We need a battery-powered vacuum lifting cart for window glass. One person walks behind it, picks up a pane, takes it across the site and sets it into its opening. The buyers are glazing contractors who own their machines and pay for the repairs, so a fitter with ordinary tools must be able to put it right from stock parts. It's a mid-priced machine, about 200 a year.

It carries up to 500 kg held close in and 250 kg at full reach. It should set a 500 kg pane upright with its centre 2.7 m above the floor, and a 250 kg one at 3.2 m, and reach 1.3 m ahead of the front wheels with 250 kg to get over a low wall. Panes come standing on racks or lying flat on trestles a metre high. They go in as landscape or portrait, sometimes into a wall beside the machine. The last 60 mm to either side has to be possible without driving. Without a pane it must pass a door 1.2 m wide and 2.1 m high, and weigh under 1.5 t for the goods lift. It drives at walking pace and climbs short 5% ramps. One charge should last about twenty panes and an hour's driving, and it recharges overnight from a 220 V socket. It works in dust and gets caught in showers.

Safety decides whether we can sell it. Losing one vacuum system must never drop the pane: what is left still has to hold twice the load, as EN 13155 asks. An emergency stop mustn't drop it either. And the cart has to refuse a load that would tip it over.

---

**What the pane asks of the cart**

The hard case is not height but lever. A 500 kg pane close in, or 250 kg far out, hangs ahead of the front wheels, and one person must still steer the cart. Three cases size most pieces: 500 kg with the arm level and short, 250 kg with it level and long, and either one upright at full height.

**1. A telescopic boom on a counterbalanced cart**

A mast would have to fold from over 3.2 m to under 2.1 m and would still need a separate 1.3 m reach. One boom gives both: it pivots 1,303 mm up, swings from -30 to 60° and extends 650 mm. Legs ahead of the wheels would save ballast, but they would stand where the low wall is. So ballast goes behind: 24 steel plates, 20 mm thick and about 24 kg each (0.153 m² × 20 mm × 7,850 kg/m³), 575 kg in all. One block of that mass would need a crane to fit or remove; a plate can be lifted by hand.

**2. One steered drive wheel, two plain front wheels, two castors**

Driving the tail wheel leaves the front wheels free of motors, which keeps the sliding axle of decision 6 simple. Three wheels alone tip easily to the side, so a castor on a hinged leg runs on each side. Folded, it stands 391 mm from the centre line; swung out, about 1,000 mm.

The laden cart is up to 1,900 kg. On a 5% ramp, with 2% rolling resistance, it needs 1,900 × 9.81 × 0.07 = 1.30 kN, or 196 N m at the 300 mm wheel. The unit gives 370 N m peak and 145 N m continuously, so ramps must be short. Its spring brake holds 16 × 40 = 640 N m at the wheel. The spindle turns in two 32009 taper rollers. The tiller applies the brake at both ends of its travel.

**3. Hydraulics for the four loaded movements**

Lifting asks 15.6 kN m with the boom level. On a lever of 465 mm that is 34 kN over a long stroke. One 24 V pump at 160 bar serves four cylinders, with holding or check valves on each.

| Axis | Asked | Given at 160 bar |
|---|---|---|
| Lift, level | 15.6 kN m | 49.9 kN × 465 mm = 23.2 kN m |
| Lift, raised | 10.0 kN m | 49.9 kN × 308 mm = 15.4 kN m |
| Telescope at 60° | 700 kg × 9.81 × 0.87 = 6.0 kN | 31.4 kN |
| Tilt, pane upright | 2.7 kN m | 3.7 kN m |
| Tilt, cups down | 2.1 kN m | 46.2 kN × 56 mm = 2.6 kN m |
| Side shift | about 7 kN, tyre scrub and pad friction (estimate) | 12 kN |

The pump normally creeps at 1 l/min, and gives 6 l/min only while a fast button is held.

**4. Boom tubes, pads and pins**

The outer tube is 180 × 120 × 4 and the inner 150 × 100 × 6, both S355. At the lift lugs the pane bends the boom by 4.9 kN × 1.93 m = 9.5 kN m; the outer tube alone would take that at about 80 MPa. Extended, the inner tube is held between a steel roller at the mouth and acetal pads 425 mm behind it. The upper and lower rear pads touch only beside the webs, on two lands of 16 × 160 mm, at about 3 MPa. Shims set the play, and pads are cheap to replace.

The lift eye is 35 mm wide between plates 120 mm apart, so full pressure bends its 30 mm pin to about 540 MPa. Hence pins of hardened and tempered 42CrMo4.

**5. A head that looks up, ahead and down**

The head tilts through 137°. The same cylinder pulling directly on the 97 mm crank would have a lever of only 97 × cos 68.5° = 36 mm at the ends, or 1.6 kN m against 2.1 asked. A rocker and two links keep at least 56 mm. The links are arched by 88 mm to clear the tilt boss when the cups face down. An estimated 33 kN in each gives 33,000 × 88 / 7,200 + 46 = about 450 MPa, and a little more on the inside of the curve. That is above S355's yield, so they are wear steel.

Swing (±90°) and rotation are by hand, each locked by a sprung plunger every 45°. The pane's 0.57 kN m on the slewing ring pulls about 2.7 kN on its worst inner M8 screw.

**6. Moving the cart, not the pane, sideways**

A slide at the head would add mass at the worst lever. Instead the chassis slides ±75 mm over its front axle. A 60 mm square tube carries the weight through rocking shoes with acetal pads; the round axle carries the wheels at its ends, but only guides the chassis.

**7. Two vacuum circuits, each a triangle**

Six 400 mm cups alternate between two circuits, so either circuit's three cups surround the centre. At -0.8 bar three cups hold 3 × 9.8 = 29.4 kN square to the glass, and 17.6 kN along it at a friction of 0.6. Twice the load is 9.8 kN. Three 300 mm cups would hold 9.9 kN along the glass, which just suffices while the pane is upright and the three share it evenly; with the pane leaning or the frame on end they don't. The larger cups add about 9 kg at the head. Each circuit has its own pump, tank, fuse and bistable valve, fed ahead of the emergency stop. Raising and extending are locked unless both circuits are below -0.8 bar or both are released.

**Making 200 a year**

- Plates: laser-cut, mostly S355 and welded; pin holes bored or reamed in line after welding. No dies to pay off.
- Booms, column, frame and arms: sawn hollow section, drilled in jigs; the column's large holes are milled.
- Pins, spindle, hubs, rollers: turned; the pins also ground.
- Boxes and rear skirts: laser-cut and folded.
- Hood: thermoformed 3 mm ASA, which needs only a simple tool.
- Pads: laser-cut acetal. Gaskets: die-cut foam.
- Weldments are powder-coated, pins and caps zinc-plated.
- Bought: cylinders, power pack, drive wheel, tiller head, wheels, castors, cups, slewing ring, bearings, batteries, controllers.

**Hoses and cables**

Boom hoses leave the left box in a loop ahead of the tiller's sweep. The tilt hoses run in one length and roll on a tray as the boom extends. Vacuum goes through two pipes, then coiled hoses and a rotary union. Motor leads loop under the ballast for steering.

**Assembly and service**

1. Weld, bore and coat the chassis, booms, fork, carrier and frame.
2. Fit front axle, wheels and stabilisers, then fork and tiller.
3. Pin the lift cylinder's foot, which the batteries will cover, then slide on the ballast.
4. Fit batteries, power pack, vacuum units and boxes.
5. Build the boom on the bench, pin it on, then add linkage, wrist and cups.
6. Run hoses, bleed, set the load limiter with test weights, fit the hood.

Four screws free the hood. Replacing the lift cylinder's foot pin means lifting out both batteries first, since each covers one of its caps; whether that suits those who pay for repairs has to be asked of the buyer.

**Check against the brief**

- 500 kg at 2.7 m: met, with the pane 270 mm ahead of the tyres. It rises to 3.0 m, but there it hangs 160 mm behind the tyres' fronts. 250 kg at 3.2 m: met, 3.56 m.
- Reach 1.3 m: met, 1.53 m from tyre to cup lips.
- Standing on racks: met; with the boom in at -25° and the head level, the lower cups come within 10 mm of the floor.
- Flat on 1 m trestles: met; the boom stands at about 2° and the head has 7° of tilt left.
- Landscape and portrait: met, the frame turns and locks every 45°. Wall beside the machine: missed with the cart parallel to it, since a pane swung 90° stands 241 mm from the centre line and the tyres reach 490 mm; the cart has to stand at an angle to the wall. Curing that takes a head at least 250 mm longer, which the model doesn't have; it adds lever to every lift and needs a stronger tilt cylinder (2.7 + 4.9 × 0.25 = 3.9 kN m against 3.7): will the buyer accept the angle instead? Last 60 mm: met, 75 mm.
- Door: met with the frame turned on end and the boom at -10°: 720 + 400 = 1,120 mm wide, about 1.9 m high.
- Under 1.5 t: not shown. 1,300 kg is specified, but my tally of the pieces is nearer 1,400 kg, too close for a tally; the first cart has to be weighed before release.
- Walking pace: met, 4 km/h. Ramp: torque met for short climbs; tyre grip to be tested.
- Day's work: to be tested. Of 2.9 kWh, I estimate 0.6 for driving and 0.9 for lifting. Overnight charge: met, 120 Ah / 18 A = 6.7 h plus the final taper.
- Twice the load on one circuit: met on dry glass, by the sum. With the frame on end the three cups' centre lies 120 mm beside the load's, so one cup is asked for 3.7 kN along the glass, where a 300 mm cup would hold 3.3 kN. Turning a flat pane upright is worse: leaning face down, it pulls on the cups while it tries to slide, and that same cup takes half the pull. At the worst angle this asks 3.7 / 0.6 × cos 38° + 4.9 × sin 38° = 7.9 kN of its suction. A 300 mm cup has 5.5 kN, the 400 mm cup 9.8 kN. Wet glass: to be tested, and likely to need a lower rating, if the buyer agrees to one; otherwise the frame needs ledges under the pane.
- Emergency stop keeps the pane: met; both vacuum supplies stay live, the bistable valves stay gripping and the holding valves keep the boom up.
- Refusing a tipping load: to be tested. The limiter measures moment, not extension, so fully out and level it passes about 390 kg, above the 250 kg rating. Holding it to that takes an extension sensor, which the model doesn't have. I estimate tipping at 586 kg on level ground.
- Dust and showers: to be tested. Ordinary tools and stock parts: met for cups, wheels and batteries; slide pads, pins, cup springs, the hood and the valve board have to come from us: will the buyer accept that if we keep them in stock? Price: not costed; to be done before release.

Known weak spot: on a sill a castor may take 7 to 9.6 kN (estimate). Trailing, it bears 658 mm from the hinge and bends the leg at its lock hole to 9,600 × 622 / 18,700 = 319 MPa, only a tenth under S355's yield on a guessed load: the leg needs a measured load or a thicker wall. On hinge lugs of 10 mm its screw could press with up to 445 MPa, above that yield, so they are 15 mm thick: 9,600 × 658 / (76 × 20 × 15) = 277 MPa, which is to be tested; the screw's own bending has yet to be worked out. The castor is rated at only 450 kg: missed. Sills must be crossed on a ramp. Someone will forget the ramp, and a broken castor could tip the cart with its pane, so before release the castors must be rated for 1,250 kg (9,600 / 9.81 = 979 kg, and a quarter more because the load is a guess). The model doesn't have them. Such castors may be taller: which one to buy, how high the leg and its hinge then sit, and whether the castors still turn under the side skirts with the legs folded have to be worked out.

design.py (build123d, millimetres) builds the pieces and their assembly, and ends with product, the parts list, where each made piece names the folder of its shop programs. Its other words: bodies: what moves as one, the first standing still; joins: how the copies of a body hold; joints: a tree, each at 0 in the pose drawn; stops: copies that meet at the end of a range; loops: pins that close a linkage; couples: gears, screws, belts and cables; rolls: how it runs on the floor; springs: their two ends; cables: drawn only; order: each copy with the way it comes from, and how far; show: about six seconds of the product at work; along: threaded on before the wire is fixed; carries: the load of its use; yearly: how many are made in a year; spec: the ratings, loads, sizes and flows of such a product; drives: what moves each axis; tools: tool points with their payload; unit: two parts of one bought reducer or screw. Part 1 of 6:

FILE: design.py
"""Walk-behind vacuum glass lifting cart, 500 kg, six cups. x to the operator's right, y forward, z up; origin on the floor under the steering axis."""

from functools import cache
from math import asin, atan2, cos, degrees, hypot, pi, radians, sin, sqrt, tan

from build123d import *


# ---------------------------------------------------------------- shop standards
PITCH = {3: 0.5, 4: 0.7, 5: 0.8, 6: 1, 8: 1.25, 10: 1.5, 12: 1.75, 16: 2}  # ISO coarse
CLEAR = {3: 3.4, 4: 4.5, 5: 5.5, 6: 6.6, 8: 9, 10: 11, 12: 13.5}  # ISO 273 medium
G14, G14_PITCH = 13.2, 1.337  # pipe thread G1/4
CLINCH = {4: (5.4, 7.9, 2), 6: (8.7, 11, 4)}  # self-clinching nuts: shank, body, height
PANEL_D, PANEL_HOLE = 22, 22.5  # IEC 60947-5-1 panel devices
FIT = 0.05  # pins are this much under their reamed or bored holes
PRESS = 0.06  # bushes and bearing cups are this much over their seats
SLIP = 0.4  # a part that is welded into a hole
GAP = 0.5  # side play at a hinge
LEAD = 1  # lead-in chamfer
CAP_D, CAP_T, CAP_SCREW, CAP_SCREW_L = 50, 6, 8, 20  # every pin is clamped between two caps
PINCH, RAW_PLAY = 0.4, 1  # the caps pinch a fork by so much before they bottom on the pin; spacers leave room for raw tube
PIN_SHIM = (15, 9, 1)  # DIN 988, at both ends of a pin, picked to suit its fork, which comes from 2 under to 3.4 over size
MAIN_PIN, PIN, SMALL_PIN, TILLER_PIN = 40, 30, 25, 20
BUSH_OD = {40: 44, 30: 34, 25: 28, 20: 23}  # ISO 3547 bushes
FLANGE_T = 2
FIXTURE_D, FIXTURE_R = 5, 21.5  # wide plates are screwed down by two such holes to be bored
PLATE = 12  # cheeks, lugs and links

# ---------------------------------------------------------------- chassis
BODY_X, BODY_FRONT, WALL_T = 338, 1267, 3
FLOOR_Z, FLOOR_T, FLOOR_REAR, FLOOR_REAR_X, FLOOR_CORNER = 185, 8, 345, 125, 462
SKIRT_Z, SKIRT_T, SKIRT_R = 117, 8, 12  # low enough for a weld under the legs' lower lugs
FRONT_T, BULKHEAD_T = 15, 6
KEEL_X, KEEL_T, KEEL_TOP = 50, 20, 320
SPINE_REAR, SPINE_LOW, SPINE_TOP, SPINE_T, SPINE_KNEE, SPINE_FLOOR_END = -100, 350, 555, 10, 245, 200
WEIGHT_T, WEIGHTS, WEIGHT_GAP = 20, 12, 2
STUDS, STUD_SUNK, STUD_SHORT, STUD_THREAD = [(-48, 453), (263, 453)], 6, 6, 32
STUD_L = KEEL_T - STUD_SUNK + WEIGHTS * WEIGHT_T - STUD_SHORT  # sawn to suit the measured stack of each batch of plate
WEIGHT_SPIGOT, WEIGHT_SCREW, WEIGHT_SCREW_L = 4, 12, 40
PIVOT, LEAN = (185, 1303), 12.5
COLUMN_W, COLUMN_D, COLUMN_WALL, COLUMN_ABOVE, COLUMN_BELOW, COLUMN_CAP_T = 100, 200, 8, 60, 1020, 6
BOSS_D, BOSS_L, PIVOT_SHIM = 70, 112, (50, 40.1, 1.5)  # DIN 988 shims, picked to leave 1 of play between the cheeks
PORT_D, PORT_Z = 60, -355  # cable way from the boxes into the column
BOX_BOLTS = [(y, z) for z in (-270, -440) for y in (-60, 60)]
HOOD_CENTRE, HOOD_LOW, HOOD_BAND, HOOD_TOP, HOOD_FLAT_X = (380, -900), 1595, 1631, 1680, 272
HOOD_REAR, HOOD_FRONT, HOOD_T, HOOD_DRAFT, HOOD_LIP, HOOD_BLEND = 408, 1340, 3, 3, 5, 8
HOOD_SLOT_W, HOOD_SLOT_R, HOOD_SLOT_END = 110, 50, -140  # the end: from the middle of the hood
HOOD_SCREW_R, HOOD_SCREW_Y, HOOD_BUSH_D, HOOD_FLANGE, HOOD_GRIP = 1614, (470, 1235), 12, 17, 4.6
BULKHEAD_TOP, BULKHEAD_SHOULDER = -566, -622  # along the column
CONDUIT, CONDUIT_D, CONDUIT_HOLE = (125, -608), 24, 30
LEADS_AT, LEAD_PITCH, GRIP_PITCH = (29, 211), 12, 26  # the motor leads between the keels
GRIP_AT = (LEADS_AT[0], FLOOR_REAR + 20)
HOSE_HOLES, HOSE_HOLE_D = [(-85, -615), (-110, -645), (-135, -615), (-160, -645)], 30  # a made-up hose passes with its fitting
FRONT_TOP, FRONT_SHOULDER = 514, 455
INLET_AT, INLET_D, INLET_L = (255, 400), 32, 45  # mains inlet under the hood's peak
WALL_TOP = 1625  # radius about the hood's centre

# ---------------------------------------------------------------- front axle and stabilisers
AXLE, AXLE_D, AXLE_L = (1500, 200), 40, 1000
AXLE_BUSH_L = 12  # short, so that the axle's slope under load stays within its play
TYRE_D, TYRE_W, RIM_D, WHEEL_X, TREAD_BLOCKS = 400, 100, 210, 440, 26
GUIDE, GUIDE_W, GUIDE_WALL, GUIDE_HOLE_X, PLUG_T = (1500, 298), 60, 5, 311, 20
GUIDE_SCREWS = (-14, 14)
NOSE_X, NOSE_T, NOSE_FRONT, NOSE_TOP = 195, 20, 1555, 372
LINER_W, LINER_T, LINER_PITCH, LINER_PLAY, WASHER_T = 100, 10, 80, 0.5, 1.6
SHOE_W, SHOE_T, SHOE_PLAY = 56, 15, 0.1  # the cart rests on the guide tube by two rocking shoes
SHOE_SLOT, SHOE_GROOVE, SHOE_LAND, SHOE_RELIEF = NOSE_T + 2, 3, 6, 1
END_X, END_T, END_EAR = 365, 20, 30
ROD_HOLE, ROD_POCKET, ROD_WASHER = 26, (44, 8), (37, 13, 3)  # ISO 7093 washer; the shift rod's end floats in its plate
ROD_FLOAT, ROD_PLAY = 3, 0.4  # every way across the rod, and along it
SHIFT, SHIFT_AT, SHIFT_BOLTS, SHIFT_L, SHIFT_PORTS = 75, (1405, 255), 52, 215, (40, 190)
SHIFT_HOSES = [(x - NOSE_X, SHIFT_AT[1] + 57) for x in SHIFT_PORTS]
LEG_W, LEG_CAP_T, LEG_PIVOT, LEG_L = 60, 4, (381, 1170), 660
LEG_WALL, LEG_CORNER = 8, 12  # EN 10210; on a sill one castor carries the cart's tail
LEG_NOSE, LEG_SLEEVE_D, LEG_SLEEVE_BEVEL = 35, 35, 6  # the nose is round about the hinge; the sleeve's bevels are welded full and dressed flush
CASTOR_LIFT = 3  # the tyres' give: under the cart's weight the castors run on the floor, and the legs spring about 1 mm to the kN
LEG_PIN, LEG_PIN_L, LEG_THREAD, LEG_THREAD_L, LEG_WASHER_T = 20, 100, 16, 22, 3  # ISO 7379; three washers make up the shoulder's length
LOCK_PIN, LOCK_PIN_L, LOCK_TRAVEL, LOCK_R, LUG_T, POST_D, POST_X = 12, 108, 115, 36.5, 15, 16, 25
RIB_Y, RIB_T, BACKER, BACKER_Y = (1060, 1160), 10, (190, 55, 10), 1146  # they take the legs' hinge forces into the floor
GUSSET, GUSSET_Y = (50, 50, 10), (1140, 1215)
SIDE_SKIRT_REAR = FLOOR_CORNER + 6
LEG_STOP_Y, LEG_STOP_T = 800, 10
CASTOR_D, CASTOR_W, CASTOR_H, CASTOR_TRAIL, CASTOR_AT = 100, 45, 128, 38, 620
CASTOR_PLATE, CASTOR_BOLTS, CASTOR_PAD_T = (80, 100), (60, 80), 8
CASTOR_OUT = (CASTOR_PLATE[0] - LEG_W) / 2  # the pad is flush with the leg's inner side
LEG_Z = CASTOR_LIFT + CASTOR_H + CASTOR_PAD_T + LEG_W / 2

# ---------------------------------------------------------------- drive and steering
DRIVE_D, DRIVE_W, DRIVE_RIM, DRIVE_GROOVES = 300, 100, 216, 14
MOTOR_D, MOTOR_END, BRAKE_D, BRAKE_END, LEG_IN, LEG_OUT = 160, 125, 150, 172, -58, -104
GLAND_ANGLE, GLAND_Z, GLAND_H = 75, 148, 18  # on the brake's cap
PINION_R, WHEEL_R, SMALL_R, MESH = 9, 68, 18, 0.5  # pitch radii in the reducer
CLUSTER_Y = PINION_R + WHEEL_R + MESH
RING_R = CLUSTER_Y + SMALL_R + MESH
FORK_Z, FORK_T, FORK_HALF, FORK_BOLTS = 318, 15, 86, [(x, y) for x in (-82, 35) for y in (-72, 72)]  # a spanner reaches them under the weights
PEG_D, PEG_L, PEG_R = 16, 14, 60
HEADSET_D, HEADSET_Z, HEADSET_L = 95, 345, 215
TAPER_BORE, TAPER_OD, TAPER_T, TAPER_CUP = 45, 75, 20, 15.5  # 32009
LOWER_SEAT, UPPER_SEAT = 375, 542
TAPER_SEAT = TAPER_OD - PRESS  # R7
SPIGOT_D, SEAL_SHAFT, SPINDLE_END_D, SPINDLE_SHOULDER, SPINDLE_TOP = 48, 55, 35, 588, 630
DUST_D, DUST_T, RING_NUT_D, RING_NUT_T = 96, 4, 65, 10  # KM9
KEY_W, KEY_H, KEY_L, KEY_DEEP, KEY_Z = 10, 8, 36, 5, 609  # DIN 6885
HUB_D, HUB_WAIST, HUB_ROOM, HUB_Z, HUB_TOP, HUB_GROOVES = 78, 74, 67, 568, 632, (8, 20, 32)
EAR_T, EAR_X, TILLER_AT = 8, 27, (-8, 695)
TILLER_W, TILLER_WALL, TILLER_FOOT, TILLER_LOWER, TILLER_UPPER, TILLER_R = 50, 4, 28, 226, 500, 150
TILLER_RAKE, TILLER_LEAN, TILLER_DOWN = 30, 5, 60
TILLER_SCREW_BACK, HANDLE_GRIP = 15, 62
STOP_D, STOP_ARM = 16, 50  # one stop before the upright arm, one under the lowered arm
STRUT_FOOT, STRUT_ARM, STRUT_EYE, STRUT_X, STRUT_SPACER = (-33, -44), 170, 9, 46, 6
SENSOR_R = 68  # the arm covers its switch from 11 to 49 degrees, and the cart brakes above and below
HANDLE_AT, HANDLE_LEAN, HANDLE_W, THROTTLE_AT = (-168, 1350), 16, 84, (14, 236)

# ---------------------------------------------------------------- boom: s along it from the pivot, t above the pivot
BOOM_ANGLE, BOOM_UP, BOOM_DOWN = 54, 60, -30
BOOM_T, OUTER_W, OUTER_H, OUTER_WALL, OUTER_REAR, MOUTH, MOUTH_LOW = 222, 120, 180, 4, -55, 1300, 1240
TAIL_END, TAIL_KNEE, TAIL_T, TAIL_R = -176, 232, 5, 6
COLLAR_REAR, TIE_S, TIE_L = 1243, 1195, 45
INNER_W, INNER_H, INNER_WALL, INNER_REAR, INNER_FRONT, INNER_CAP_T = 100, 150, 6, 770, 2200, 8
STROKE = 650
PAD_W, PAD_L, REAR_PAD_L, PAD_THICK, PAD_THIN, PAD_PITCH, PAD_WEAR = 80, 60, 160, 10, 5, 50, 0.8
REAR_PAD_T, RELIEF_W, RELIEF, PAD_SEAT_T = 6, 68, 1.5, 4  # the rear pads lie on welded seats, and bear beside the webs of both tubes
SHIM_T = 0.5  # none, one or two under each pad set the play between the two tubes
INSERT_D = 5  # heat-set inserts M4
REAR_PAD_S, TOP_PAD_S, SIDE_PAD_S, SIDE_PAD_T = 850, 1268, 1257, 257
ROLLER_D, ROLLER_L, ROLLER_S, ROLLER_SHIM = 50, 116, 1275, (35, 25.1, 1.5)  # DIN 988 shims, picked to suit the collar
LIFT_TOP, LIFT_FOOT = (466, -15), (680, 222)
TELE_FOOT, TELE_TIP = (147, 62), (2095, 62)
BRIDGE, BRIDGE_L, BRIDGE_ANGLE, BRIDGE_T = (398, 312), 92, 38, 10
PIPE_D, PIPE_WALL, PIPE_T, PIPE_PITCH, PIPE_ENDS, CLAMP_S, CLAMP_H = 12, 1.5, 193, 29, (124, 1316), (160, 1280), 27
HOSE_S, HOSE_D, PUSH_IN_D, SOCKET_L = 79, 20, 20, 18  # a push-in union has a socket of this length at each end
HOSE_ENDS = (PIPE_ENDS[0] - SOCKET_L, PIPE_ENDS[1] + SOCKET_L)
CLAMP_SEAT_S, CLAMP_SEAT = sum(CLAMP_S) / 2, (36, 56)  # on the left, the tilt hoses run in one length through three clamps
OIL_HOSE, HOSE_CLAMP_AT, LOOP_S = 10, (1745, 373), 1790  # the tilt hoses roll in a loop beside the inner boom
INCLINOMETER, INCLINOMETER_AT, INCLINOMETER_PITCH = (40, 40, 22), (10, 272), 52  # on the left wall
TRAY_S, TRAY_W, TRAY_LOW, TRAY_TOP, TRAY_T, TRAY_HOLE = 1250, 30, 161.5, 215, 3, 22
TILT_FOOT, ROCKER_AT, ROCKER_TIP, TILT_AT = (1671, 397), (2314, 143), (2305, 420), (2569, 100)
TILT, TILT_UP, TILT_DOWN, CRANK = -3, 40, -97, (16, 96)
ARM_END, ARM_LOW, ARM_TOP, HEAD_ROOT = 1575, 345, 437, 2127
LINK_X, LINK_W, LINK_RISE, ROCKER_W, HINGE_BOSS_D = 18, 60, 88, 60, 50
ROCKER_X = LINK_X + PLATE + GAP

# Cylinders: bore, tube, rod, pin, eye width, closed length, stroke, end of the barrel, ports along it, ports' side.
LIFT_RAM = dict(bore=63, tube=75, rod=35, pin=PIN, eye=35, closed=840, stroke=670, front=798, ports=(130, 745), side=180,
                gauges=((75, 180), (745, -90)))  # a sensor's port into each chamber, with its side
TELE_RAM = dict(bore=50, tube=60, rod=30, pin=SMALL_PIN, eye=30, closed=1298, stroke=STROKE, front=1043, ports=(150, 730), side=-90)
TILT_RAM = dict(bore=70, tube=80, rod=35, pin=PIN, eye=35, closed=566, stroke=230, front=457, ports=(67, 378), side=0)
RAM_NECK, RAM_BASE, PISTON_L, PORT_H, UNION_H, UNION_REACH = 34, 52, 40, 20, 12, 34

# ---------------------------------------------------------------- wrist: u along the head's axis from the tilt pin, w above it
AXIS_W, SWING_U, FRAME_U = -15, 240, 372
CARRIER_FRONT, JAW_ROOT, JAW_T, JAW_R, WEB_T = 112, 50, 20, 42, 12
SWING_LUG_T, SWING_LUG_IN, SWING_LUG_R, SWING_LUG_AT, SWING_LOCK_R = 15, 34, 120, 42, 60
JAW_IN = SWING_LUG_IN + SWING_LUG_T + FLANGE_T + GAP
SWING_END, SWING_STOP_D, SWING_STOP_OUT, BUFFER_D, BUFFER_L = 91, 20, 85, 30, 20
DISC_D, DISC_T, DISC_BORE, INDEX_R, INDEX_HOLES, INDEX_T, INDEX_BORE = 260, 20, 40, 113, 8, 12, 200
SLEW_OD, SLEW_ID, SLEW_RACE, SLEW_T, SLEW_STEP, SLEW_OUTER_PCD, SLEW_INNER_PCD, SLEW_BOLTS = 196, 80, 139, 20, 1, 174, 104, 8
PLUNGER_D, PLUNGER_PIN, PLUNGER_TRAVEL, INDEX_D = 24, 16, 15, 16.5
SWIVEL_D, SWIVEL_FLANGE, SWIVEL_PCD, SWIVEL_TOP, SWIVEL_PORT_Z, SWIVEL_SHORT, TONGUE_W, TONGUE_R = 44, 70, 58, 40, 29, 12, 12, 17
OUTER_SEAT, INNER_SEAT = 3, 2  # depths of the bearing's two seats, which are milled after welding
SLEW_Z = OUTER_SEAT - SLEW_T
DISC_FACE = SLEW_Z - SLEW_STEP + INNER_SEAT
DISC_BACK = DISC_FACE - DISC_T

# ---------------------------------------------------------------- cup frame: x across, y down the frame, z toward the pane
RAIL_W, FRAME_H, RAIL_WALL, RAIL_Y, RAIL_L = 60, 50, 4, 173, 1244
BRACE_X, ARM_W, ARM_WALL, ARM_L = (173, 474), 50, 3, 1000
CENTRE_T, CENTRE_BORE, RAIL_VENTS = 12, 142, (80, 560)
END_PLATE_T, CLAMP_T, CLAMP_PLATE, CLAMP_BOLTS, ARM_STUD_L = 10, 8, (80, 84), (56, 60), 90
ARM_X = RAIL_L / 2 + END_PLATE_T + ARM_W / 2
CUP_D, CUP_Y, CUP_Z, CUP_H, CUP_BACK_D, CUP_PORT_R, CUP_FLOAT = 400, 360, 75, 34, 296, 72, 5
STEM_D, SLEEVE_D, SLEEVE_IN, SLEEVE_SEAT, SLEEVE_COLLAR, SLEEVE_NOSE_D = 16, 24, 44, 53, 32, 20
ACCESS_D = 28  # for a socket on each stem's nut, shut by a white plug
SPRING_OD, SPRING_WIRE, SPRING_COILS, SPRING_FREE = 26, 2.5, 3, 28
VALVE_ANGLE, VALVE_REACH, VALVE_H = 42, 100, 22
MANIFOLD_PITCH = 45

# ---------------------------------------------------------------- boxes and what the covers hide
BOX_W, BOX_D, BOX_H, BOX_AT, BOX_T, BOX_END_T, BOX_R, BOX_LIP = 216, 285, 312, (247.5, 949), 2, 3, 2, 24
GASKET_T, GASKET_GAP, GASKET_R, DRAINS = 3, 2, 4, [(195, -125), (195, 125)]
LID_X = BOX_W + GASKET_GAP
LID_SCREWS = [(y, z) for y in (-128, 128) for z in (-138, 0, 138)]
STOP_AT, AERIAL_AT = (110, 25), (90, -66)  # on the boxes' tops: out from the column, forward of the middle
SADDLE_AT, SADDLE_PITCH = (45, -71), 34  # two screws in the right box's top
TRANSMITTER, TRANSMITTER_AT, MAGNET_D, MAGNET_T = (66, 180, 36), (120, 0), 20, 5  # on the left box's front
MAGNET_PROUD, MAGNETS = 1, [(0, -55), (0, 55)]
CONTACTOR_AT, FUSE_AT, RECEIVER_AT, VACUUM_AT = (150, 70), (150, -60), (110, 85), [(85, -50), (160, -50)]
FOOT_PITCH = 70
LID_DEVICES = {"control key": (-60, 95), "alarm": (20, 95), "lamp": (95, 95), "switch 1": (-60, 25), "switch 2": (20, 25), "vacuum key": (95, 25),
               "gauge 1": (-60, -35), "gauge 2": (20, -35), "lowering key": (95, -35)}
THROTTLE_X, THROTTLE_Z, THROTTLE_L, FERRULE_L = (25, 75, 125, 175), -36, 76, 58
VACUUM_OUT, GROMMET_D = [(100, 120), (150, 120)], 12
BOARD, BOARD_T, BOARD_HOLES, BOARD_AT, STANDOFF_D, STANDOFF_L = (170, 110), 2, (160, 100), (0, 30), 4.2, 12
PLUGS = {"supply": (-66, -40), "panel": (-47, -40), "receiver": (-10, -40), "limiter": (25, -40), "release": (58, -40),
         "traction": (-62, 42), "contactor": (-44, 42), "pack": (0, 42)}  # on the valve board, no two alike
BATTERY, BATTERY_AT, POLE_Y, POLE_H = (175, 410, 225), (168, 765), 170, 16
TIE_Y, TIE_X, BAR_L, BAR_W, BAR_T, KERB, CUSHION_T = 850, 30, 480, 30, 3, (100, 30, 6), 2
PACK_Y, SEAT, SEAT_T, PACK_BOLTS, PACK_AXIS, PACK_PORT_Z = 1075, (140, 210), 8, (80, 184), 92, 179
PACK_PORTS, PACK_FRONT_PORTS = (-98, -70, -42, -14, 14, 42), (-30, 30)
CONTROLLER_AT, CONTROLLER, CONTROLLER_BOLTS = (190, -730), (130, 180, 55), [(50, -75), (-50, 78)]
LIMITER_AT, LIMITER, LIMITER_PITCH = (-190, -760), (100, 90, 36), 116  # on the bulkhead
CHARGER_AT, CHARGER, CHARGER_PITCH, EARTH_AT = (205, 1177), (120, 150, 65), 140, (150, 1030)
PUMP_AT, PUMP_BOLTS = (680, 500), [(-41, -21), (41, -21), (-26, 21)]
TANK_AT, TANK_D, TANK_L, TANK_BOSS, TANK_FOOT, TANK_PORTS = (300, 790, 248), 70, 340, 61, -190, (-110, -10)


# ================================================================ frames and geometry
X, Y, Z = Vector(1, 0, 0), Vector(0, 1, 0), Vector(0, 0, 1)
SIDES = (1, -1)  # right, left
BOTTOM = (Align.CENTER, Align.CENTER, Align.MIN)


def polar(r, angle, about=(0, 0)):
    return about[0] + r * cos(radians(angle)), about[1] + r * sin(radians(angle))


def turn(point, angle, about=(0, 0)):
    return polar(hypot(*point), angle + degrees(atan2(point[1], point[0])), about)


def span(a, b):
    return hypot(b[0] - a[0], b[1] - a[1])


def grid(w, h):
    return [(x * w / 2, y * h / 2) for x in SIDES for y in SIDES]


def ring(d, count, start=0):
    return [polar(d / 2, start + 360 * k / count) for k in range(count)]


def side(x=0, at=(0, 0), toward=None):
    """An upright plate along the machine: its x is forward (or points from at toward a second point), its z to the right."""
    angle = degrees(atan2(toward[1] - at[1], toward[0] - at[0])) if toward else 0
    return Plane.YZ.offset(x).location * Pos(*at) * Rot(0, 0, angle)


def pair(x, t, at=(0, 0), toward=None):
    """The right and the left of two like plates whose inner faces lie at x."""
    return [side(x, at, toward), side(-x - t, at, toward)]


def facing(point, way):
    """A place whose z points that way."""
    way = Vector(way)
    return Plane(Vector(point), x_dir=Y if abs(way.X) > 0.9 else X, z_dir=way).location


def spot(frame, *point):
    return (frame * Pos(*point)).position


def aim(frame, way):
    return spot(frame, *way) - frame.position


def on_column(z, y):
    """Where a line at y from the column's axis passes the height z."""
    return PIVOT[0] + y / cos(radians(LEAN)) + (PIVOT[1] - z) * tan(radians(LEAN))


def on_hood(y, r):
    return y, HOOD_CENTRE[1] + sqrt(r**2 - (y - HOOD_CENTRE[0]) ** 2)


COLUMN = Pos(0, *PIVOT) * Rot(LEAN, 0, 0)
BOOM = Pos(0, *PIVOT) * Rot(BOOM_ANGLE, 0, 0)
HEAD = BOOM * Pos(0, *TILT_AT) * Rot(TILT, 0, 0)
SWING = HEAD * Pos(0, SWING_U, AXIS_W)
FRAME = HEAD * Pos(0, FRAME_U, AXIS_W) * Rot(-90, 0, 0)
TILLER = Pos(0, *TILLER_AT)
HANDLE = Pos(0, *HANDLE_AT) * Rot(HANDLE_LEAN, 0, 0)
DRIVE = Pos(0, 0, DRIVE_D / 2) * side()
LIFT_PIN = turn(LIFT_TOP, BOOM_ANGLE, PIVOT)
CRANK_PIN = turn(CRANK, TILT, TILT_AT)
ROCKER_L, LINK_L = span(ROCKER_AT, ROCKER_TIP), span(ROCKER_TIP, CRANK_PIN)
BOOM_LOW, BOOM_HIGH = BOOM_T - OUTER_H / 2, BOOM_T + OUTER_H / 2
ROLLER_AT = (ROLLER_S, BOOM_T - INNER_H / 2 - ROLLER_D / 2)
KNEE = polar(TILLER_LOWER, 90 + TILLER_RAKE)
TILLER_END = polar(TILLER_UPPER, 90 + TILLER_LEAN, KNEE)
TILLER_SCREW = polar(TILLER_UPPER - TILLER_SCREW_BACK, 90 + TILLER_LEAN, KNEE)
STRUT_TOP, SENSOR_AT = polar(STRUT_ARM, 90 + TILLER_RAKE), polar(SENSOR_R, 90 + TILLER_RAKE + TILLER_DOWN / 2)
STOPS = [turn((STOP_ARM, s * (TILLER_W + STOP_D) / 2), 90 + TILLER_RAKE + down) for s, down in ((-1, 0), (1, TILLER_DOWN))]
CHEEK_SPAN, HEAD_SPAN, LINK_SPAN = OUTER_W + 2 * PLATE, INNER_W + 2 * PLATE, 2 * (ROCKER_X + PLATE)
KEEL_SPAN, JAW_SPAN, EAR_SPAN = 2 * (KEEL_X + KEEL_T), 2 * (JAW_IN + JAW_T), 2 * (EAR_X + EAR_T)
STACK_X = KEEL_X + KEEL_T + WEIGHTS * WEIGHT_T
SKIN_X = BODY_X + WALL_T
BRACE_L = 2 * RAIL_Y - RAIL_W
SWING_STOPS = [turn((s * SWING_STOP_OUT, JAW_R + BUFFER_D / 2), s * (SWING_END - 90)) for s in SIDES]


# ================================================================ sketches and features that many pieces use
def outline(*corners):
    """A polygon; a third number rounds that corner."""
    with BuildSketch() as sketch:
        Polygon(*[c[:2] for c in corners], align=None)
        for x, y, *r in corners:
            if r:
                fillet(sketch.vertices().sort_by_distance((x, y, 0))[0], r[0])
    return sketch.sketch


def mirrored(*corners):
    """The right half of an outline, and its mirror image."""
    return outline(*corners, *[(-x, *rest) for x, *rest in reversed(corners)])


def lathe(*steps):
    """The half section of a round piece about z, from (diameter, z) or (diameter, z, radius)."""
    return Plane.XZ * outline(*[(d / 2, *rest) for d, *rest in steps])


def strip(path, t, r):
    """The edge of a bent strip: its middle line, thickness and inside radius."""
    points, left, right = [Vector(p) for p in path], [], []
    for k, p in enumerate(points):
        u = (p - points[k - 1] if k else points[1] - p).normalized()
        v = (points[k + 1] - p).normalized() if k < len(points) - 1 else u
        out, bend = Z.cross(u + v) * (t / 2 / (1 + u.dot(v))), u.cross(v).Z
        radii = [(), ()] if abs(bend) < 1e-9 else [(r,), (r + t,)][:: 1 if bend > 0 else -1]
        left.append(((p + out).X, (p + out).Y, *radii[0]))
        right.append(((p - out).X, (p - out).Y, *radii[1]))
    return outline(*left, *reversed(right))


def hollow(w, h, wall, corner=None):
    """A rectangular hollow section; EN 10219, unless its corner is given."""
    corner = corner or 2 * wall
    with BuildSketch() as sketch:
        RectangleRounded(w, h, corner)
        RectangleRounded(w - 2 * wall, h - 2 * wall, corner - wall, mode=Mode.SUBTRACT)
    return sketch.sketch


def holes(d, *points):
    with Locations(*points):
        Hole(d / 2)


def fixture(*bores, r=FIXTURE_R):
    holes(FIXTURE_D, *[polar(r, a, p) for p in bores for a in (0, 180)])


def sunk(screw, *places, below=0):
    with Locations(*places):
        CounterSinkHole(CLEAR[screw] / 2, 1.12 * screw + below, counter_sink_angle=90)


def rod(d, start, way, length, mode=Mode.ADD):
    with Locations(facing(start, way)):
        Cylinder(d / 2, length, align=BOTTOM, mode=mode)


def bore(d, start, way, length):
    rod(d, start, way, length, Mode.SUBTRACT)


def blind(screw, start, way, depth):
    """A tapped blind hole, drilled three pitches deeper."""
    bore(screw, start, way, depth)
    bore(round(screw - PITCH[screw] + 0.01, 1), start, way, depth + 3 * PITCH[screw])


def block(size, at=(0, 0, 0), r=0, mode=Mode.ADD):
    """A box that stands on the point at, its upright edges rounded."""
    w, d = size[0] / 2, size[1] / 2
    extrude(Pos(*at) * outline(*[(x, y, r)[: 3 if r else 2] for x, y in ((-w, -d), (w, -d), (w, d), (-w, d))]), size[2], mode=mode)


def hexagon(af, z, height, mode=Mode.ADD):
    extrude(Pos(0, 0, z) * outline(*ring(af / cos(pi / 6), 6)), height, mode=mode)


def flat(w, d, t, r=0):
    with BuildPart() as plate:
        block((w, d, t), r=r)
    return plate.part


def sleeve(outside, inside, length):
    with BuildPart() as tube:
        Cylinder(outside / 2, length, align=BOTTOM)
        if inside:
            Hole(inside / 2)
    return tube.part


def boss(outside, inside, length):
    """A turned tube about its middle, chamfered all round."""
    with BuildPart() as tube:
        Cylinder(outside / 2, length)
        Hole(inside / 2)
        chamfer(tube.edges().filter_by(GeomType.CIRCLE), LEAD)
    return tube.part


def pin(d, grip):
    """A pivot pin about its middle, tapped at both ends for its caps."""
    length = grip - PINCH - 2 * PIN_SHIM[2]
    with BuildPart() as part:
        Cylinder((d - FIT) / 2, length)
        chamfer(part.edges().filter_by(GeomType.CIRCLE), LEAD)
        for s in SIDES:
            blind(CAP_SCREW, (0, 0, s * length / 2), -s * Z, CAP_SCREW_L - 2)
    return part.part


# ================================================================ chassis
SKIRT_PATH = [(0, FLOOR_REAR + SKIRT_T / 2), (FLOOR_REAR_X, FLOOR_REAR + SKIRT_T / 2), (SKIN_X - SKIRT_T / 2, FLOOR_CORNER + 2)]
HOOD_SCREWS = [on_hood(y, HOOD_SCREW_R) for y in HOOD_SCREW_Y]
TANK_SCREWS = [(s * TANK_AT[0], TANK_AT[1] + TANK_FOOT) for s in SIDES]
CHARGER_SCREWS = [(CHARGER_AT[0] + s * CHARGER_PITCH / 2, CHARGER_AT[1]) for s in SIDES]
GRIP_SCREWS = [(GRIP_AT[0] + s * GRIP_PITCH / 2, GRIP_AT[1]) for s in SIDES]
CONTROLLER_SCREWS = [(CONTROLLER_AT[0] + x, CONTROLLER_AT[1] - y) for x, y in CONTROLLER_BOLTS]
LIMITER_SCREWS = [(LIMITER_AT[0] + s * LIMITER_PITCH / 2, LIMITER_AT[1]) for s in SIDES]
WALL_SCREWS = [*[(PUMP_AT[0] + y, PUMP_AT[1] + z) for y, z in PUMP_BOLTS], (TANK_AT[1] + TANK_BOSS, TANK_AT[2])]


def make_floor():
    with BuildPart() as floor:
        extrude(mirrored((FLOOR_REAR_X + 1, FLOOR_REAR, 20), (SKIN_X, FLOOR_CORNER, 20), (SKIN_X, BODY_FRONT - FRONT_T)), FLOOR_T)
        holes(CLEAR[8], *[(s * TIE_X, TIE_Y) for s in SIDES])
        holes(6, *TANK_SCREWS, *CHARGER_SCREWS, EARTH_AT)
        holes(CLEAR[6], *GRIP_SCREWS)
        holes(20, (0, LIFT_FOOT[0] + 80))  # drain
    return floor.part


def make_skirt():
    with BuildPart() as skirt:
        extrude(strip(SKIRT_PATH, SKIRT_T, SKIRT_R), FLOOR_Z - FLOOR_T - SKIRT_Z)
    return skirt.part


def make_side_skirt():
    return flat(BODY_FRONT - FRONT_T - SIDE_SKIRT_REAR, FLOOR_Z - FLOOR_T - SKIRT_Z, SKIRT_T)


def make_keel_plate():
    front = COLUMN_D / 2
    with BuildPart() as keel:
        extrude(outline((SPINE_REAR, SPINE_LOW), (SPINE_KNEE, SPINE_LOW, 60), (FLOOR_REAR, FLOOR_Z), (BODY_FRONT - FRONT_T, FLOOR_Z), (BODY_FRONT - FRONT_T, KEEL_TOP),
                        (on_column(KEEL_TOP, front), KEEL_TOP), (on_column(SPINE_TOP, front), SPINE_TOP), (SPINE_REAR, SPINE_TOP)), KEEL_T)
        holes(PIN, LIFT_FOOT)
        holes(PIN + SLIP, *STUDS)
        fixture(LIFT_FOOT, STUDS[0])
    return keel.part


def spine_plate(rear, front):
    with BuildPart() as plate:
        extrude(mirrored((KEEL_X, rear), (KEEL_X, front)), SPINE_T)
        holes(HEADSET_D + SLIP, (0, 0))
    return plate.part


def make_spine_top():
    return spine_plate(SPINE_REAR, on_column(SPINE_TOP, -COLUMN_D / 2))


def make_spine_bottom():
    return spine_plate(SPINE_REAR + SPINE_T, SPINE_FLOOR_END)


def make_spine_end():
    return flat(2 * KEEL_X, SPINE_TOP - SPINE_T - SPINE_LOW, SPINE_T)


def make_steering_tube():
    """Seats for two 32009 cups, back to back, and for the shaft seal under them."""
    low, high, way = LOWER_SEAT - HEADSET_Z, UPPER_SEAT - HEADSET_Z, TAPER_OD - 10
    with BuildPart() as tube:
        revolve(lathe((HEADSET_D, 0), (HEADSET_D, HEADSET_L), (TAPER_SEAT, HEADSET_L), (TAPER_SEAT, high), (way, high), (way, low), (TAPER_SEAT, low), (TAPER_SEAT, 0)), Axis.Z)
        ends = tube.edges().filter_by(GeomType.CIRCLE).group_by(Axis.Z)
        chamfer(ends[0] + ends[-1], LEAD)
    return tube.part


def make_stop_peg():
    return sleeve(PEG_D, 0, PEG_L)


def make_column():
    with BuildPart() as column:
        extrude(Pos(0, 0, -COLUMN_BELOW) * hollow(COLUMN_W, COLUMN_D, COLUMN_WALL), COLUMN_BELOW + COLUMN_ABOVE)
        holes(BOSS_D + SLIP, side())
        holes(PORT_D, side(0, (0, PORT_Z)))
        holes(8, *[side(0, p) for p in BOX_BOLTS])
    return column.part


def make_column_cap():
    return flat(COLUMN_W - COLUMN_WALL, COLUMN_D - COLUMN_WALL, COLUMN_CAP_T, 1.5 * COLUMN_WALL)


def make_pivot_boss():
    return boss(BOSS_D, BUSH_OD[MAIN_PIN], BOSS_L)


def make_bulkhead():
    """Drawn along the leaning column, from the pivot's level; the notch takes both keels and the cables between them."""
    def level(z, y):
        return (z - PIVOT[1] - y * sin(radians(LEAN))) / cos(radians(LEAN))

    foot, notch, keels = level(FLOOR_Z, COLUMN_D / 2), level(KEEL_TOP, COLUMN_D / 2), KEEL_X + KEEL_T + 0.2
    with BuildPart() as bulkhead:
        extrude(mirrored((keels, notch), (keels, foot), (BODY_X, foot), (BODY_X, BULKHEAD_SHOULDER), (HOOD_FLAT_X - 4, BULKHEAD_TOP, 15)), BULKHEAD_T)
        holes(CONDUIT_HOLE, CONDUIT)
        holes(HOSE_HOLE_D, *HOSE_HOLES)
        holes(6, *CONTROLLER_SCREWS, *LIMITER_SCREWS)
    return bulkhead.part


def make_front_plate():
    with BuildPart() as plate:
        extrude(mirrored((BODY_X, SKIRT_Z), (BODY_X, FRONT_SHOULDER), (HOOD_FLAT_X - 4, FRONT_TOP, 15)), FRONT_T)
        holes(HOSE_HOLE_D, *SHIFT_HOSES)
        holes(INLET_D + 0.5, INLET_AT)
    return plate.part


def make_side_wall():
    rear_top = on_hood(on_column(720, COLUMN_D / 2), WALL_TOP)
    with BuildPart() as wall:
        with BuildSketch():
            with BuildLine():
                Polyline(rear_top, (on_column(FLOOR_Z, COLUMN_D / 2), FLOOR_Z), (BODY_FRONT, FLOOR_Z), on_hood(BODY_FRONT, WALL_TOP))
                RadiusArc(rear_top, on_hood(BODY_FRONT, WALL_TOP), WALL_TOP)
            make_face()
        extrude(amount=WALL_T)
        holes(CLEAR[6], *WALL_SCREWS)
        holes(CLINCH[6][0], *HOOD_SCREWS)
    return wall.part


def hood_line(lip):
    """Half of the middle line of the hood's wall: x across, y from the centre of its curve."""
    band, low = SKIN_X + 0.2 + HOOD_T / 2, HOOD_LOW + HOOD_LIP
    foot = band + (HOOD_BAND - low) * tan(radians(HOOD_DRAFT))
    return [(HOOD_FLAT_X, HOOD_TOP - HOOD_T / 2), (band, HOOD_BAND), (foot, low), (foot + lip, low - lip)]


def hood_section(lip):
    half = hood_line(lip)
    return strip([*[(-x, r) for x, r in reversed(half)], *half], HOOD_T, HOOD_BLEND)


HOOD_W = 2 * hood_line(HOOD_LIP)[-1][0]
HOOD_CHORD = sum(degrees(asin((y - HOOD_CENTRE[0]) / (HOOD_LOW - HOOD_T / sqrt(2)))) for y in (HOOD_REAR, HOOD_FRONT)) / 2  # the slope from its rear corners to its front ones


def make_hood():
    """One formed shell about the centre of its curve: crown, two bevels, two bands with a flared and trimmed edge."""
    with BuildPart() as hood:
        revolve(Rot(100, 0, 0) * hood_section(3 * HOOD_LIP), Axis((0, 0, 0), -X), 55)
        block((HOOD_W, HOOD_FRONT - HOOD_REAR, 2 * HOOD_TOP), (0, (HOOD_FRONT + HOOD_REAR) / 2 - HOOD_CENTRE[0], 0), mode=Mode.INTERSECT)
        extrude(Rot(-HOOD_CHORD, 0, 0) * mirrored((HOOD_SLOT_W / 2, -HOOD_TOP), (HOOD_SLOT_W / 2, HOOD_SLOT_END, HOOD_SLOT_R)), 2 * HOOD_TOP, mode=Mode.SUBTRACT)
        holes(HOOD_BUSH_D + 0.5, *[side(0, (y - HOOD_CENTRE[0], z - HOOD_CENTRE[1])) for y, z in HOOD_SCREWS])
    return hood.part


def make_counterweight():
    front, foot = COLUMN_D / 2 - WEIGHT_GAP, FLOOR_Z + WEIGHT_GAP
    with BuildPart() as weight:
        extrude(outline((SPINE_REAR, SPINE_LOW, 3), (SPINE_KNEE, SPINE_LOW, 60), (FLOOR_REAR, foot, 5), (on_column(foot, front), foot, 8),
                        (on_column(SPINE_TOP, front), SPINE_TOP, 5), (SPINE_REAR, SPINE_TOP, 3)), WEIGHT_T)
        holes(PIN + 1, *STUDS)
    return weight.part


def make_weight_stud():
    """It carries all twelve plates, the last by 14 of its 20. Its inner end lies sunk in the keel, where a fillet runs all round it."""
    with BuildPart() as stud:
        Cylinder(PIN / 2, STUD_L, align=BOTTOM)
        chamfer(stud.edges().group_by(Axis.Z)[-1], LEAD)
        blind(WEIGHT_SCREW, (0, 0, STUD_L), -Z, STUD_THREAD)
    return stud.part


def make_weight_cap():
    """It only clamps the stack. Its spigot centres it in the last plate and stays 2 clear of the stud."""
    with BuildPart() as cap:
        revolve(lathe((0, -WEIGHT_SPIGOT), (PIN - 2 * LEAD, -WEIGHT_SPIGOT), (PIN, LEAD - WEIGHT_SPIGOT), (PIN, 0), (CAP_D, 0), (CAP_D, CAP_T), (0, CAP_T)), Axis.Z)
        sunk(WEIGHT_SCREW, (0, 0, CAP_T))
    return cap.part


def make_pin_cap():
    with BuildPart() as cap:
        Cylinder(CAP_D / 2, CAP_T, align=BOTTOM)
        sunk(CAP_SCREW, (0, 0, CAP_T))
    return cap.part


def make_pack_seat():
    with BuildPart() as seat:
        block((SEAT[0] - 16, SEAT[1], SEAT_T), r=6)
        holes(8, *grid(*PACK_BOLTS))
    return seat.part


def make_battery_kerb():
    return flat(*KERB)


def make_battery_bar():
    with BuildPart() as bar:
        extrude(Plane.YZ * outline((0, 0), (BAR_W, 0), (BAR_W, BAR_T), (BAR_T, BAR_T), (BAR_T, BAR_W), (0, BAR_W)), BAR_L / 2, both=True)
        holes(CLEAR[8], *[(s * TIE_X, BAR_W / 2 + 2) for s in SIDES])
    return bar.part


# ================================================================ front axle and stabilisers
def around(centre, points):
    return [(centre[0] + x, centre[1] + y) for x, y in points]


SHOE_Z = GUIDE[1] + GUIDE_W / 2 + SHOE_PLAY + PAD_THICK + SHIM_T


def make_nose_plate():
    """The head of its window rests on the guide shoe."""
    wide, head, top = GUIDE_W / 2 + 2, SHOE_W / 2 + 1, SHOE_Z + SHOE_T - SHOE_GROOVE - GUIDE[1]
    with BuildPart() as nose:
        extrude(outline((BODY_FRONT, SKIRT_Z + 20), (NOSE_FRONT, AXLE[1] - 50, 45), (NOSE_FRONT, NOSE_TOP, 25), (BODY_FRONT, NOSE_TOP)), NOSE_T)
        holes(BUSH_OD[AXLE_D], AXLE)
        extrude(Pos(*GUIDE) * mirrored((wide, -wide, 10), (wide, wide - 6), (head, wide), (head, top, 1)), NOSE_T, mode=Mode.SUBTRACT)
        holes(30, SHIFT_AT)
        holes(CLEAR[8], *around(SHIFT_AT, grid(SHIFT_BOLTS, SHIFT_BOLTS)))
        holes(6, *around(GUIDE, grid(LINER_PITCH, LINER_PITCH)))
    return nose.part


def make_guide_liner():
    """Open at the top: it guides the tube fore and aft, and carries no weight."""
    outside, inside = LINER_W / 2, GUIDE_W / 2 + LINER_PLAY
    with BuildPart() as liner:
        extrude(mirrored((outside, -outside, 8), (outside, outside, 8), (inside, outside, 2), (inside, -inside - 1, 2 * GUIDE_WALL)), LINER_T)
        holes(CLEAR[6], *grid(LINER_PITCH, LINER_PITCH))
    return liner.part


def make_guide_shoe():
    """Its groove straddles the nose plate. It rocks on the land in the groove, so that its pad lies flat on the bending tube."""
    with BuildPart() as shoe:
        block((PAD_W, SHOE_W, SHOE_T), r=6)
        block((SHOE_SLOT, SHOE_W, SHOE_GROOVE + SHOE_RELIEF), (0, 0, SHOE_T - SHOE_GROOVE - SHOE_RELIEF), mode=Mode.SUBTRACT)
        block((SHOE_LAND, SHOE_W, SHOE_T - SHOE_GROOVE))
        holes(5, *[(s * PAD_PITCH / 2, 0) for s in SIDES])
    return shoe.part


def make_guide_pad():
    """It takes the wheel's load off the axle's bush: 10 kN at the rated load and full shift, 3.5 MPa."""
    return wear_pad(SHOE_W, PAD_THICK)


def make_guide_shim():
    """As many as bring the pad within 0.25 of the tube while the wheels hang free."""
    return wear_pad(SHOE_W, SHIM_T, CLEAR[5])


def make_axle():
    length = AXLE_L - PINCH
    with BuildPart() as axle:
        Cylinder((AXLE_D - FIT) / 2, length)
        chamfer(axle.edges().filter_by(GeomType.CIRCLE), LEAD)
        for s in SIDES:
            blind(CAP_SCREW, (0, 0, s * length / 2), -s * Z, CAP_SCREW_L - 2)
    return axle.part


def make_guide_tube():
    with BuildPart() as tube:
        extrude(hollow(GUIDE_W, GUIDE_W, GUIDE_WALL), END_X - PLUG_T, both=True)
        holes(16, *[facing((0, 0, s * GUIDE_HOLE_X), X) for s in SIDES])
    return tube.part


def make_guide_plug():
    size = GUIDE_W - 4
    with BuildPart() as plug:
        block((size, size, PLUG_T), r=2 * GUIDE_WALL - 2)
        holes(10, *[(0, z) for z in GUIDE_SCREWS])
    return plug.part


END_FIXTURE = (GUIDE[0] - 30, SHIFT_AT[1])


def axle_end(s):
    """It passes the wheel's load from the axle to the guide tube; the screws are sunk on the wheel's side. The left one has an ear for the shift rod."""
    ear = [(SHIFT_AT[0] - END_EAR, SHIFT_AT[1] + k * END_EAR, END_EAR) for k in SIDES] * (s < 0)
    with BuildPart() as end:
        extrude(outline((AXLE[0] - 35, AXLE[1] - 38, 30), (AXLE[0] + 33, AXLE[1] - 38, 30), (GUIDE[0] + 33, GUIDE[1] + 33, 12), (GUIDE[0] - 33, GUIDE[1] + 33, 12), *ear), END_T)
        holes(AXLE_D, AXLE)
        face = END_T if s > 0 else 0
        sunk(10, *[facing((GUIDE[0], GUIDE[1] + z, face), s * Z) for z in GUIDE_SCREWS])
        if s < 0:
            holes(ROD_HOLE, SHIFT_AT)
            bore(ROD_POCKET[0], (*SHIFT_AT, 0), Z, ROD_POCKET[1])
            fixture(END_FIXTURE)
    return end.part


def make_right_axle_end():
    return axle_end(1)


def make_left_axle_end():
    return axle_end(-1)


SPIGOT_SHANK, SPIGOT_L = ROD_HOLE - 2 * ROD_FLOAT, END_T - ROD_POCKET[1] + ROD_PLAY
SPIGOT_FLANGE = (ROD_POCKET[0] - 2 * ROD_FLOAT, ROD_POCKET[1] - ROD_PLAY)


def make_rod_spigot():
    """Screwed hard to the shift rod through its washer. The end plate floats between washer and flange, so the gland takes no side load."""
    shank, (flange, t) = SPIGOT_SHANK, SPIGOT_FLANGE
    with BuildPart() as spigot:
        revolve(lathe((0, -SPIGOT_L), (shank - 1, -SPIGOT_L), (shank, 0.5 - SPIGOT_L), (shank, 0), (flange, 0), (flange, t), (0, t)), Axis.Z)
        sunk(12, (0, 0, t))
    return spigot.part


POST_AT = (POST_X, (LEG_W + POST_D) / 2)


def make_leg_lug():
    """One lock hole for the folded leg, one for the leg swung out."""
    wall = SKIN_X - LEG_PIVOT[0]
    with BuildPart() as lug:
        extrude(outline((wall, -115), (LOCK_R + 15, -30, 25), (LOCK_R + 15, POST_AT[1] + 12, 20), (wall, POST_AT[1] + 30)), LUG_T)
        holes(LEG_PIN, (0, 0))
        holes(LOCK_PIN + 0.5, (0, -LOCK_R), (LOCK_R, 0))
    return lug.part


def make_leg_post():
    return sleeve(POST_D, 0, LEG_W + 2 * GAP)


def make_leg_stop():
    return flat(40, 36, LEG_STOP_T, 4)


def make_stabiliser_leg():
    """Along z, from the hinge."""
    with BuildPart() as leg:
        extrude(hollow(LEG_W, LEG_W, LEG_WALL, LEG_CORNER), LEG_L - LEG_CAP_T, both=True)
        with BuildSketch(Plane.XZ):
            Circle(LEG_NOSE)
            Rectangle(2 * LEG_NOSE, LEG_L, align=(Align.CENTER, Align.MIN))
        extrude(amount=LEG_W, both=True, mode=Mode.INTERSECT)
        holes(LEG_SLEEVE_D + SLIP, facing((0, 0, 0), Y))
        holes(LOCK_PIN + 0.5, facing((0, 0, LOCK_R), Y))
    return leg.part


def make_leg_sleeve():
    land = LEG_SLEEVE_D - 2 * LEG_SLEEVE_BEVEL
    with BuildPart() as tube:
        revolve(lathe((0, 0), (land, 0), (LEG_SLEEVE_D, LEG_SLEEVE_BEVEL), (LEG_SLEEVE_D, LEG_W - LEG_SLEEVE_BEVEL), (land, LEG_W), (0, LEG_W)), Axis.Z)
        Hole(LEG_PIN / 2)
    return tube.part


def make_cross_rib():
    return flat(2 * (SKIN_X - SKIRT_T), FLOOR_Z - FLOOR_T - SKIRT_Z, RIB_T)


def make_lug_backer():
    return flat(*BACKER)


def make_lug_gusset():
    w, h, t = GUSSET
    with BuildPart() as gusset:
        extrude(outline((0, 0), (w, 0), (w, t), (t, h), (0, h)), t)
    return gusset.part


def make_leg_cap():
    return flat(LEG_W - LEG_CAP_T, LEG_W - LEG_CAP_T, LEG_CAP_T, LEG_CORNER - LEG_CAP_T / 2)


def make_castor_pad():
    with BuildPart() as pad:
        block((*CASTOR_PLATE, CASTOR_PAD_T), r=6)
        holes(8, *grid(*CASTOR_BOLTS))
    return pad.part


# ================================================================ steering and tiller
def make_fork_plate():
    with BuildPart() as plate:
        extrude(outline((LEG_OUT - 4, -FORK_HALF, 15), (58, -FORK_HALF, 15), (58, FORK_HALF, 15), (LEG_OUT - 4, FORK_HALF, 15)), FORK_T)
        holes(SPIGOT_D + SLIP, (0, 0))
        holes(CLEAR[10], *FORK_BOLTS)
    return plate.part

SPINDLE_COLLAR, SPINDLE_THREAD = LOWER_SEAT - TAPER_T - FORK_Z, UPPER_SEAT + TAPER_T + 2 - FORK_Z


def make_spindle():
    """From the fork plate's underside: spigot, seal land, bearing seats, M45 x 1.5, keyed end."""
    shoulder, top = SPINDLE_SHOULDER - FORK_Z, SPINDLE_TOP - FORK_Z
    with BuildPart() as spindle:
        revolve(lathe((0, 1), (SPIGOT_D - 2, 1), (SPIGOT_D, 2), (SPIGOT_D, FORK_T), (SEAL_SHAFT, FORK_T), (SEAL_SHAFT, SPINDLE_COLLAR - 1), (SEAL_SHAFT - 2, SPINDLE_COLLAR),
                      (TAPER_BORE, SPINDLE_COLLAR), (TAPER_BORE, SPINDLE_THREAD - 3), (TAPER_BORE - 2.5, SPINDLE_THREAD - 3), (TAPER_BORE - 2.5, SPINDLE_THREAD), (TAPER_BORE, SPINDLE_THREAD),
                      (TAPER_BORE, shoulder - 1), (TAPER_BORE - 2, shoulder), (SPINDLE_END_D - FIT, shoulder), (SPINDLE_END_D - FIT, top - 1), (SPINDLE_END_D - FIT - 2, top), (0, top)), Axis.Z)
        blind(12, (0, 0, top), -Z, 26)
        with BuildSketch(Plane.YZ.offset(SPINDLE_END_D / 2 - KEY_DEEP)):
            with Locations((0, KEY_Z - FORK_Z)):
                SlotOverall(KEY_L, KEY_W, rotation=90)
        extrude(amount=KEY_H, mode=Mode.SUBTRACT)
    return spindle.part


def make_dust_cap():
    return sleeve(DUST_D, TAPER_BORE + SLIP, DUST_T)


KEYWAY_TO = SPINDLE_END_D / 2 - KEY_DEEP + KEY_H + 0.3


def make_tiller_hub():
    """Keyed on the spindle; its skirt covers the ring nuts."""
    seat, top = SPINDLE_SHOULDER - HUB_Z, HUB_TOP - HUB_Z
    with BuildPart() as hub:
        revolve(lathe((HUB_ROOM, 0), (HUB_D - 2, 0), (HUB_D, 1), (HUB_D, top - 1), (HUB_D - 2, top), (SPINDLE_END_D, top), (SPINDLE_END_D, seat + 1), (SPINDLE_END_D + 2, seat), (HUB_ROOM, seat)), Axis.Z)
        for z in HUB_GROOVES:
            revolve(lathe((HUB_WAIST, z), (HUB_D, z), (HUB_D, z + 4), (HUB_WAIST, z + 4)), Axis.Z, mode=Mode.SUBTRACT)
        block((KEYWAY_TO, KEY_W, top), (KEYWAY_TO / 2, 0, 0), mode=Mode.SUBTRACT)
    return hub.part


EAR_FOOT, EAR_REAR, EAR_FRONT, EAR_TOP = HUB_TOP + EAR_T - TILLER_AT[1], -66, 32, 76


def make_clevis_base():
    with BuildPart() as base:
        extrude(mirrored((EAR_SPAN / 2, TILLER_AT[0] + EAR_REAR, 3), (EAR_SPAN / 2, HUB_D / 2 - 4, 10)), EAR_T)
        holes(CLEAR[12], (0, 0))
    return base.part


def make_clevis_ear():
    with BuildPart() as ear:
        extrude(outline((EAR_REAR, EAR_FOOT), (EAR_FRONT, EAR_FOOT), (EAR_FRONT, 0, 40), (EAR_FRONT - 11, EAR_TOP, 16), (-8, EAR_TOP, 16), (SENSOR_AT[0] - 19, SENSOR_AT[1] + 14, 14), (EAR_REAR, 0, 30)), EAR_T)
        holes(TILLER_PIN, (0, 0))
        holes(STOP_D + SLIP, *STOPS)
        holes(12, SENSOR_AT)
        holes(6, STRUT_FOOT)
    return ear.part


def make_tiller_stop():
    return sleeve(STOP_D, 0, EAR_SPAN - 2)


def make_tiller_arm():
    """In the plane of its bend, from the hinge."""
    foot = polar(-TILLER_FOOT, 90 + TILLER_RAKE)
    with BuildPart() as arm:
        with BuildLine() as path:
            FilletPolyline(foot, KNEE, TILLER_END, radius=TILLER_R)
        sweep(Plane((*foot, 0), x_dir=Z, z_dir=(*KNEE, 0)) * hollow(TILLER_W, TILLER_W, TILLER_WALL), path.line)
        holes(BUSH_OD[TILLER_PIN], (0, 0))
        holes(CLEAR[8], TILLER_SCREW)
    return arm.part


def make_strut_boss():
    return sleeve(16, 6, EAR_SPAN / 2 - TILLER_W / 2)


def make_tiller_pin():
    return pin(TILLER_PIN, EAR_SPAN)


# ================================================================ outer boom
PIPE_X, PIPE_TS = (CHEEK_SPAN + CLAMP_H) / 2, [PIPE_T + s * PIPE_PITCH / 2 for s in SIDES]
SIDE_PAD_SCREWS = [(SIDE_PAD_S, SIDE_PAD_T + s * PAD_PITCH / 2) for s in SIDES]
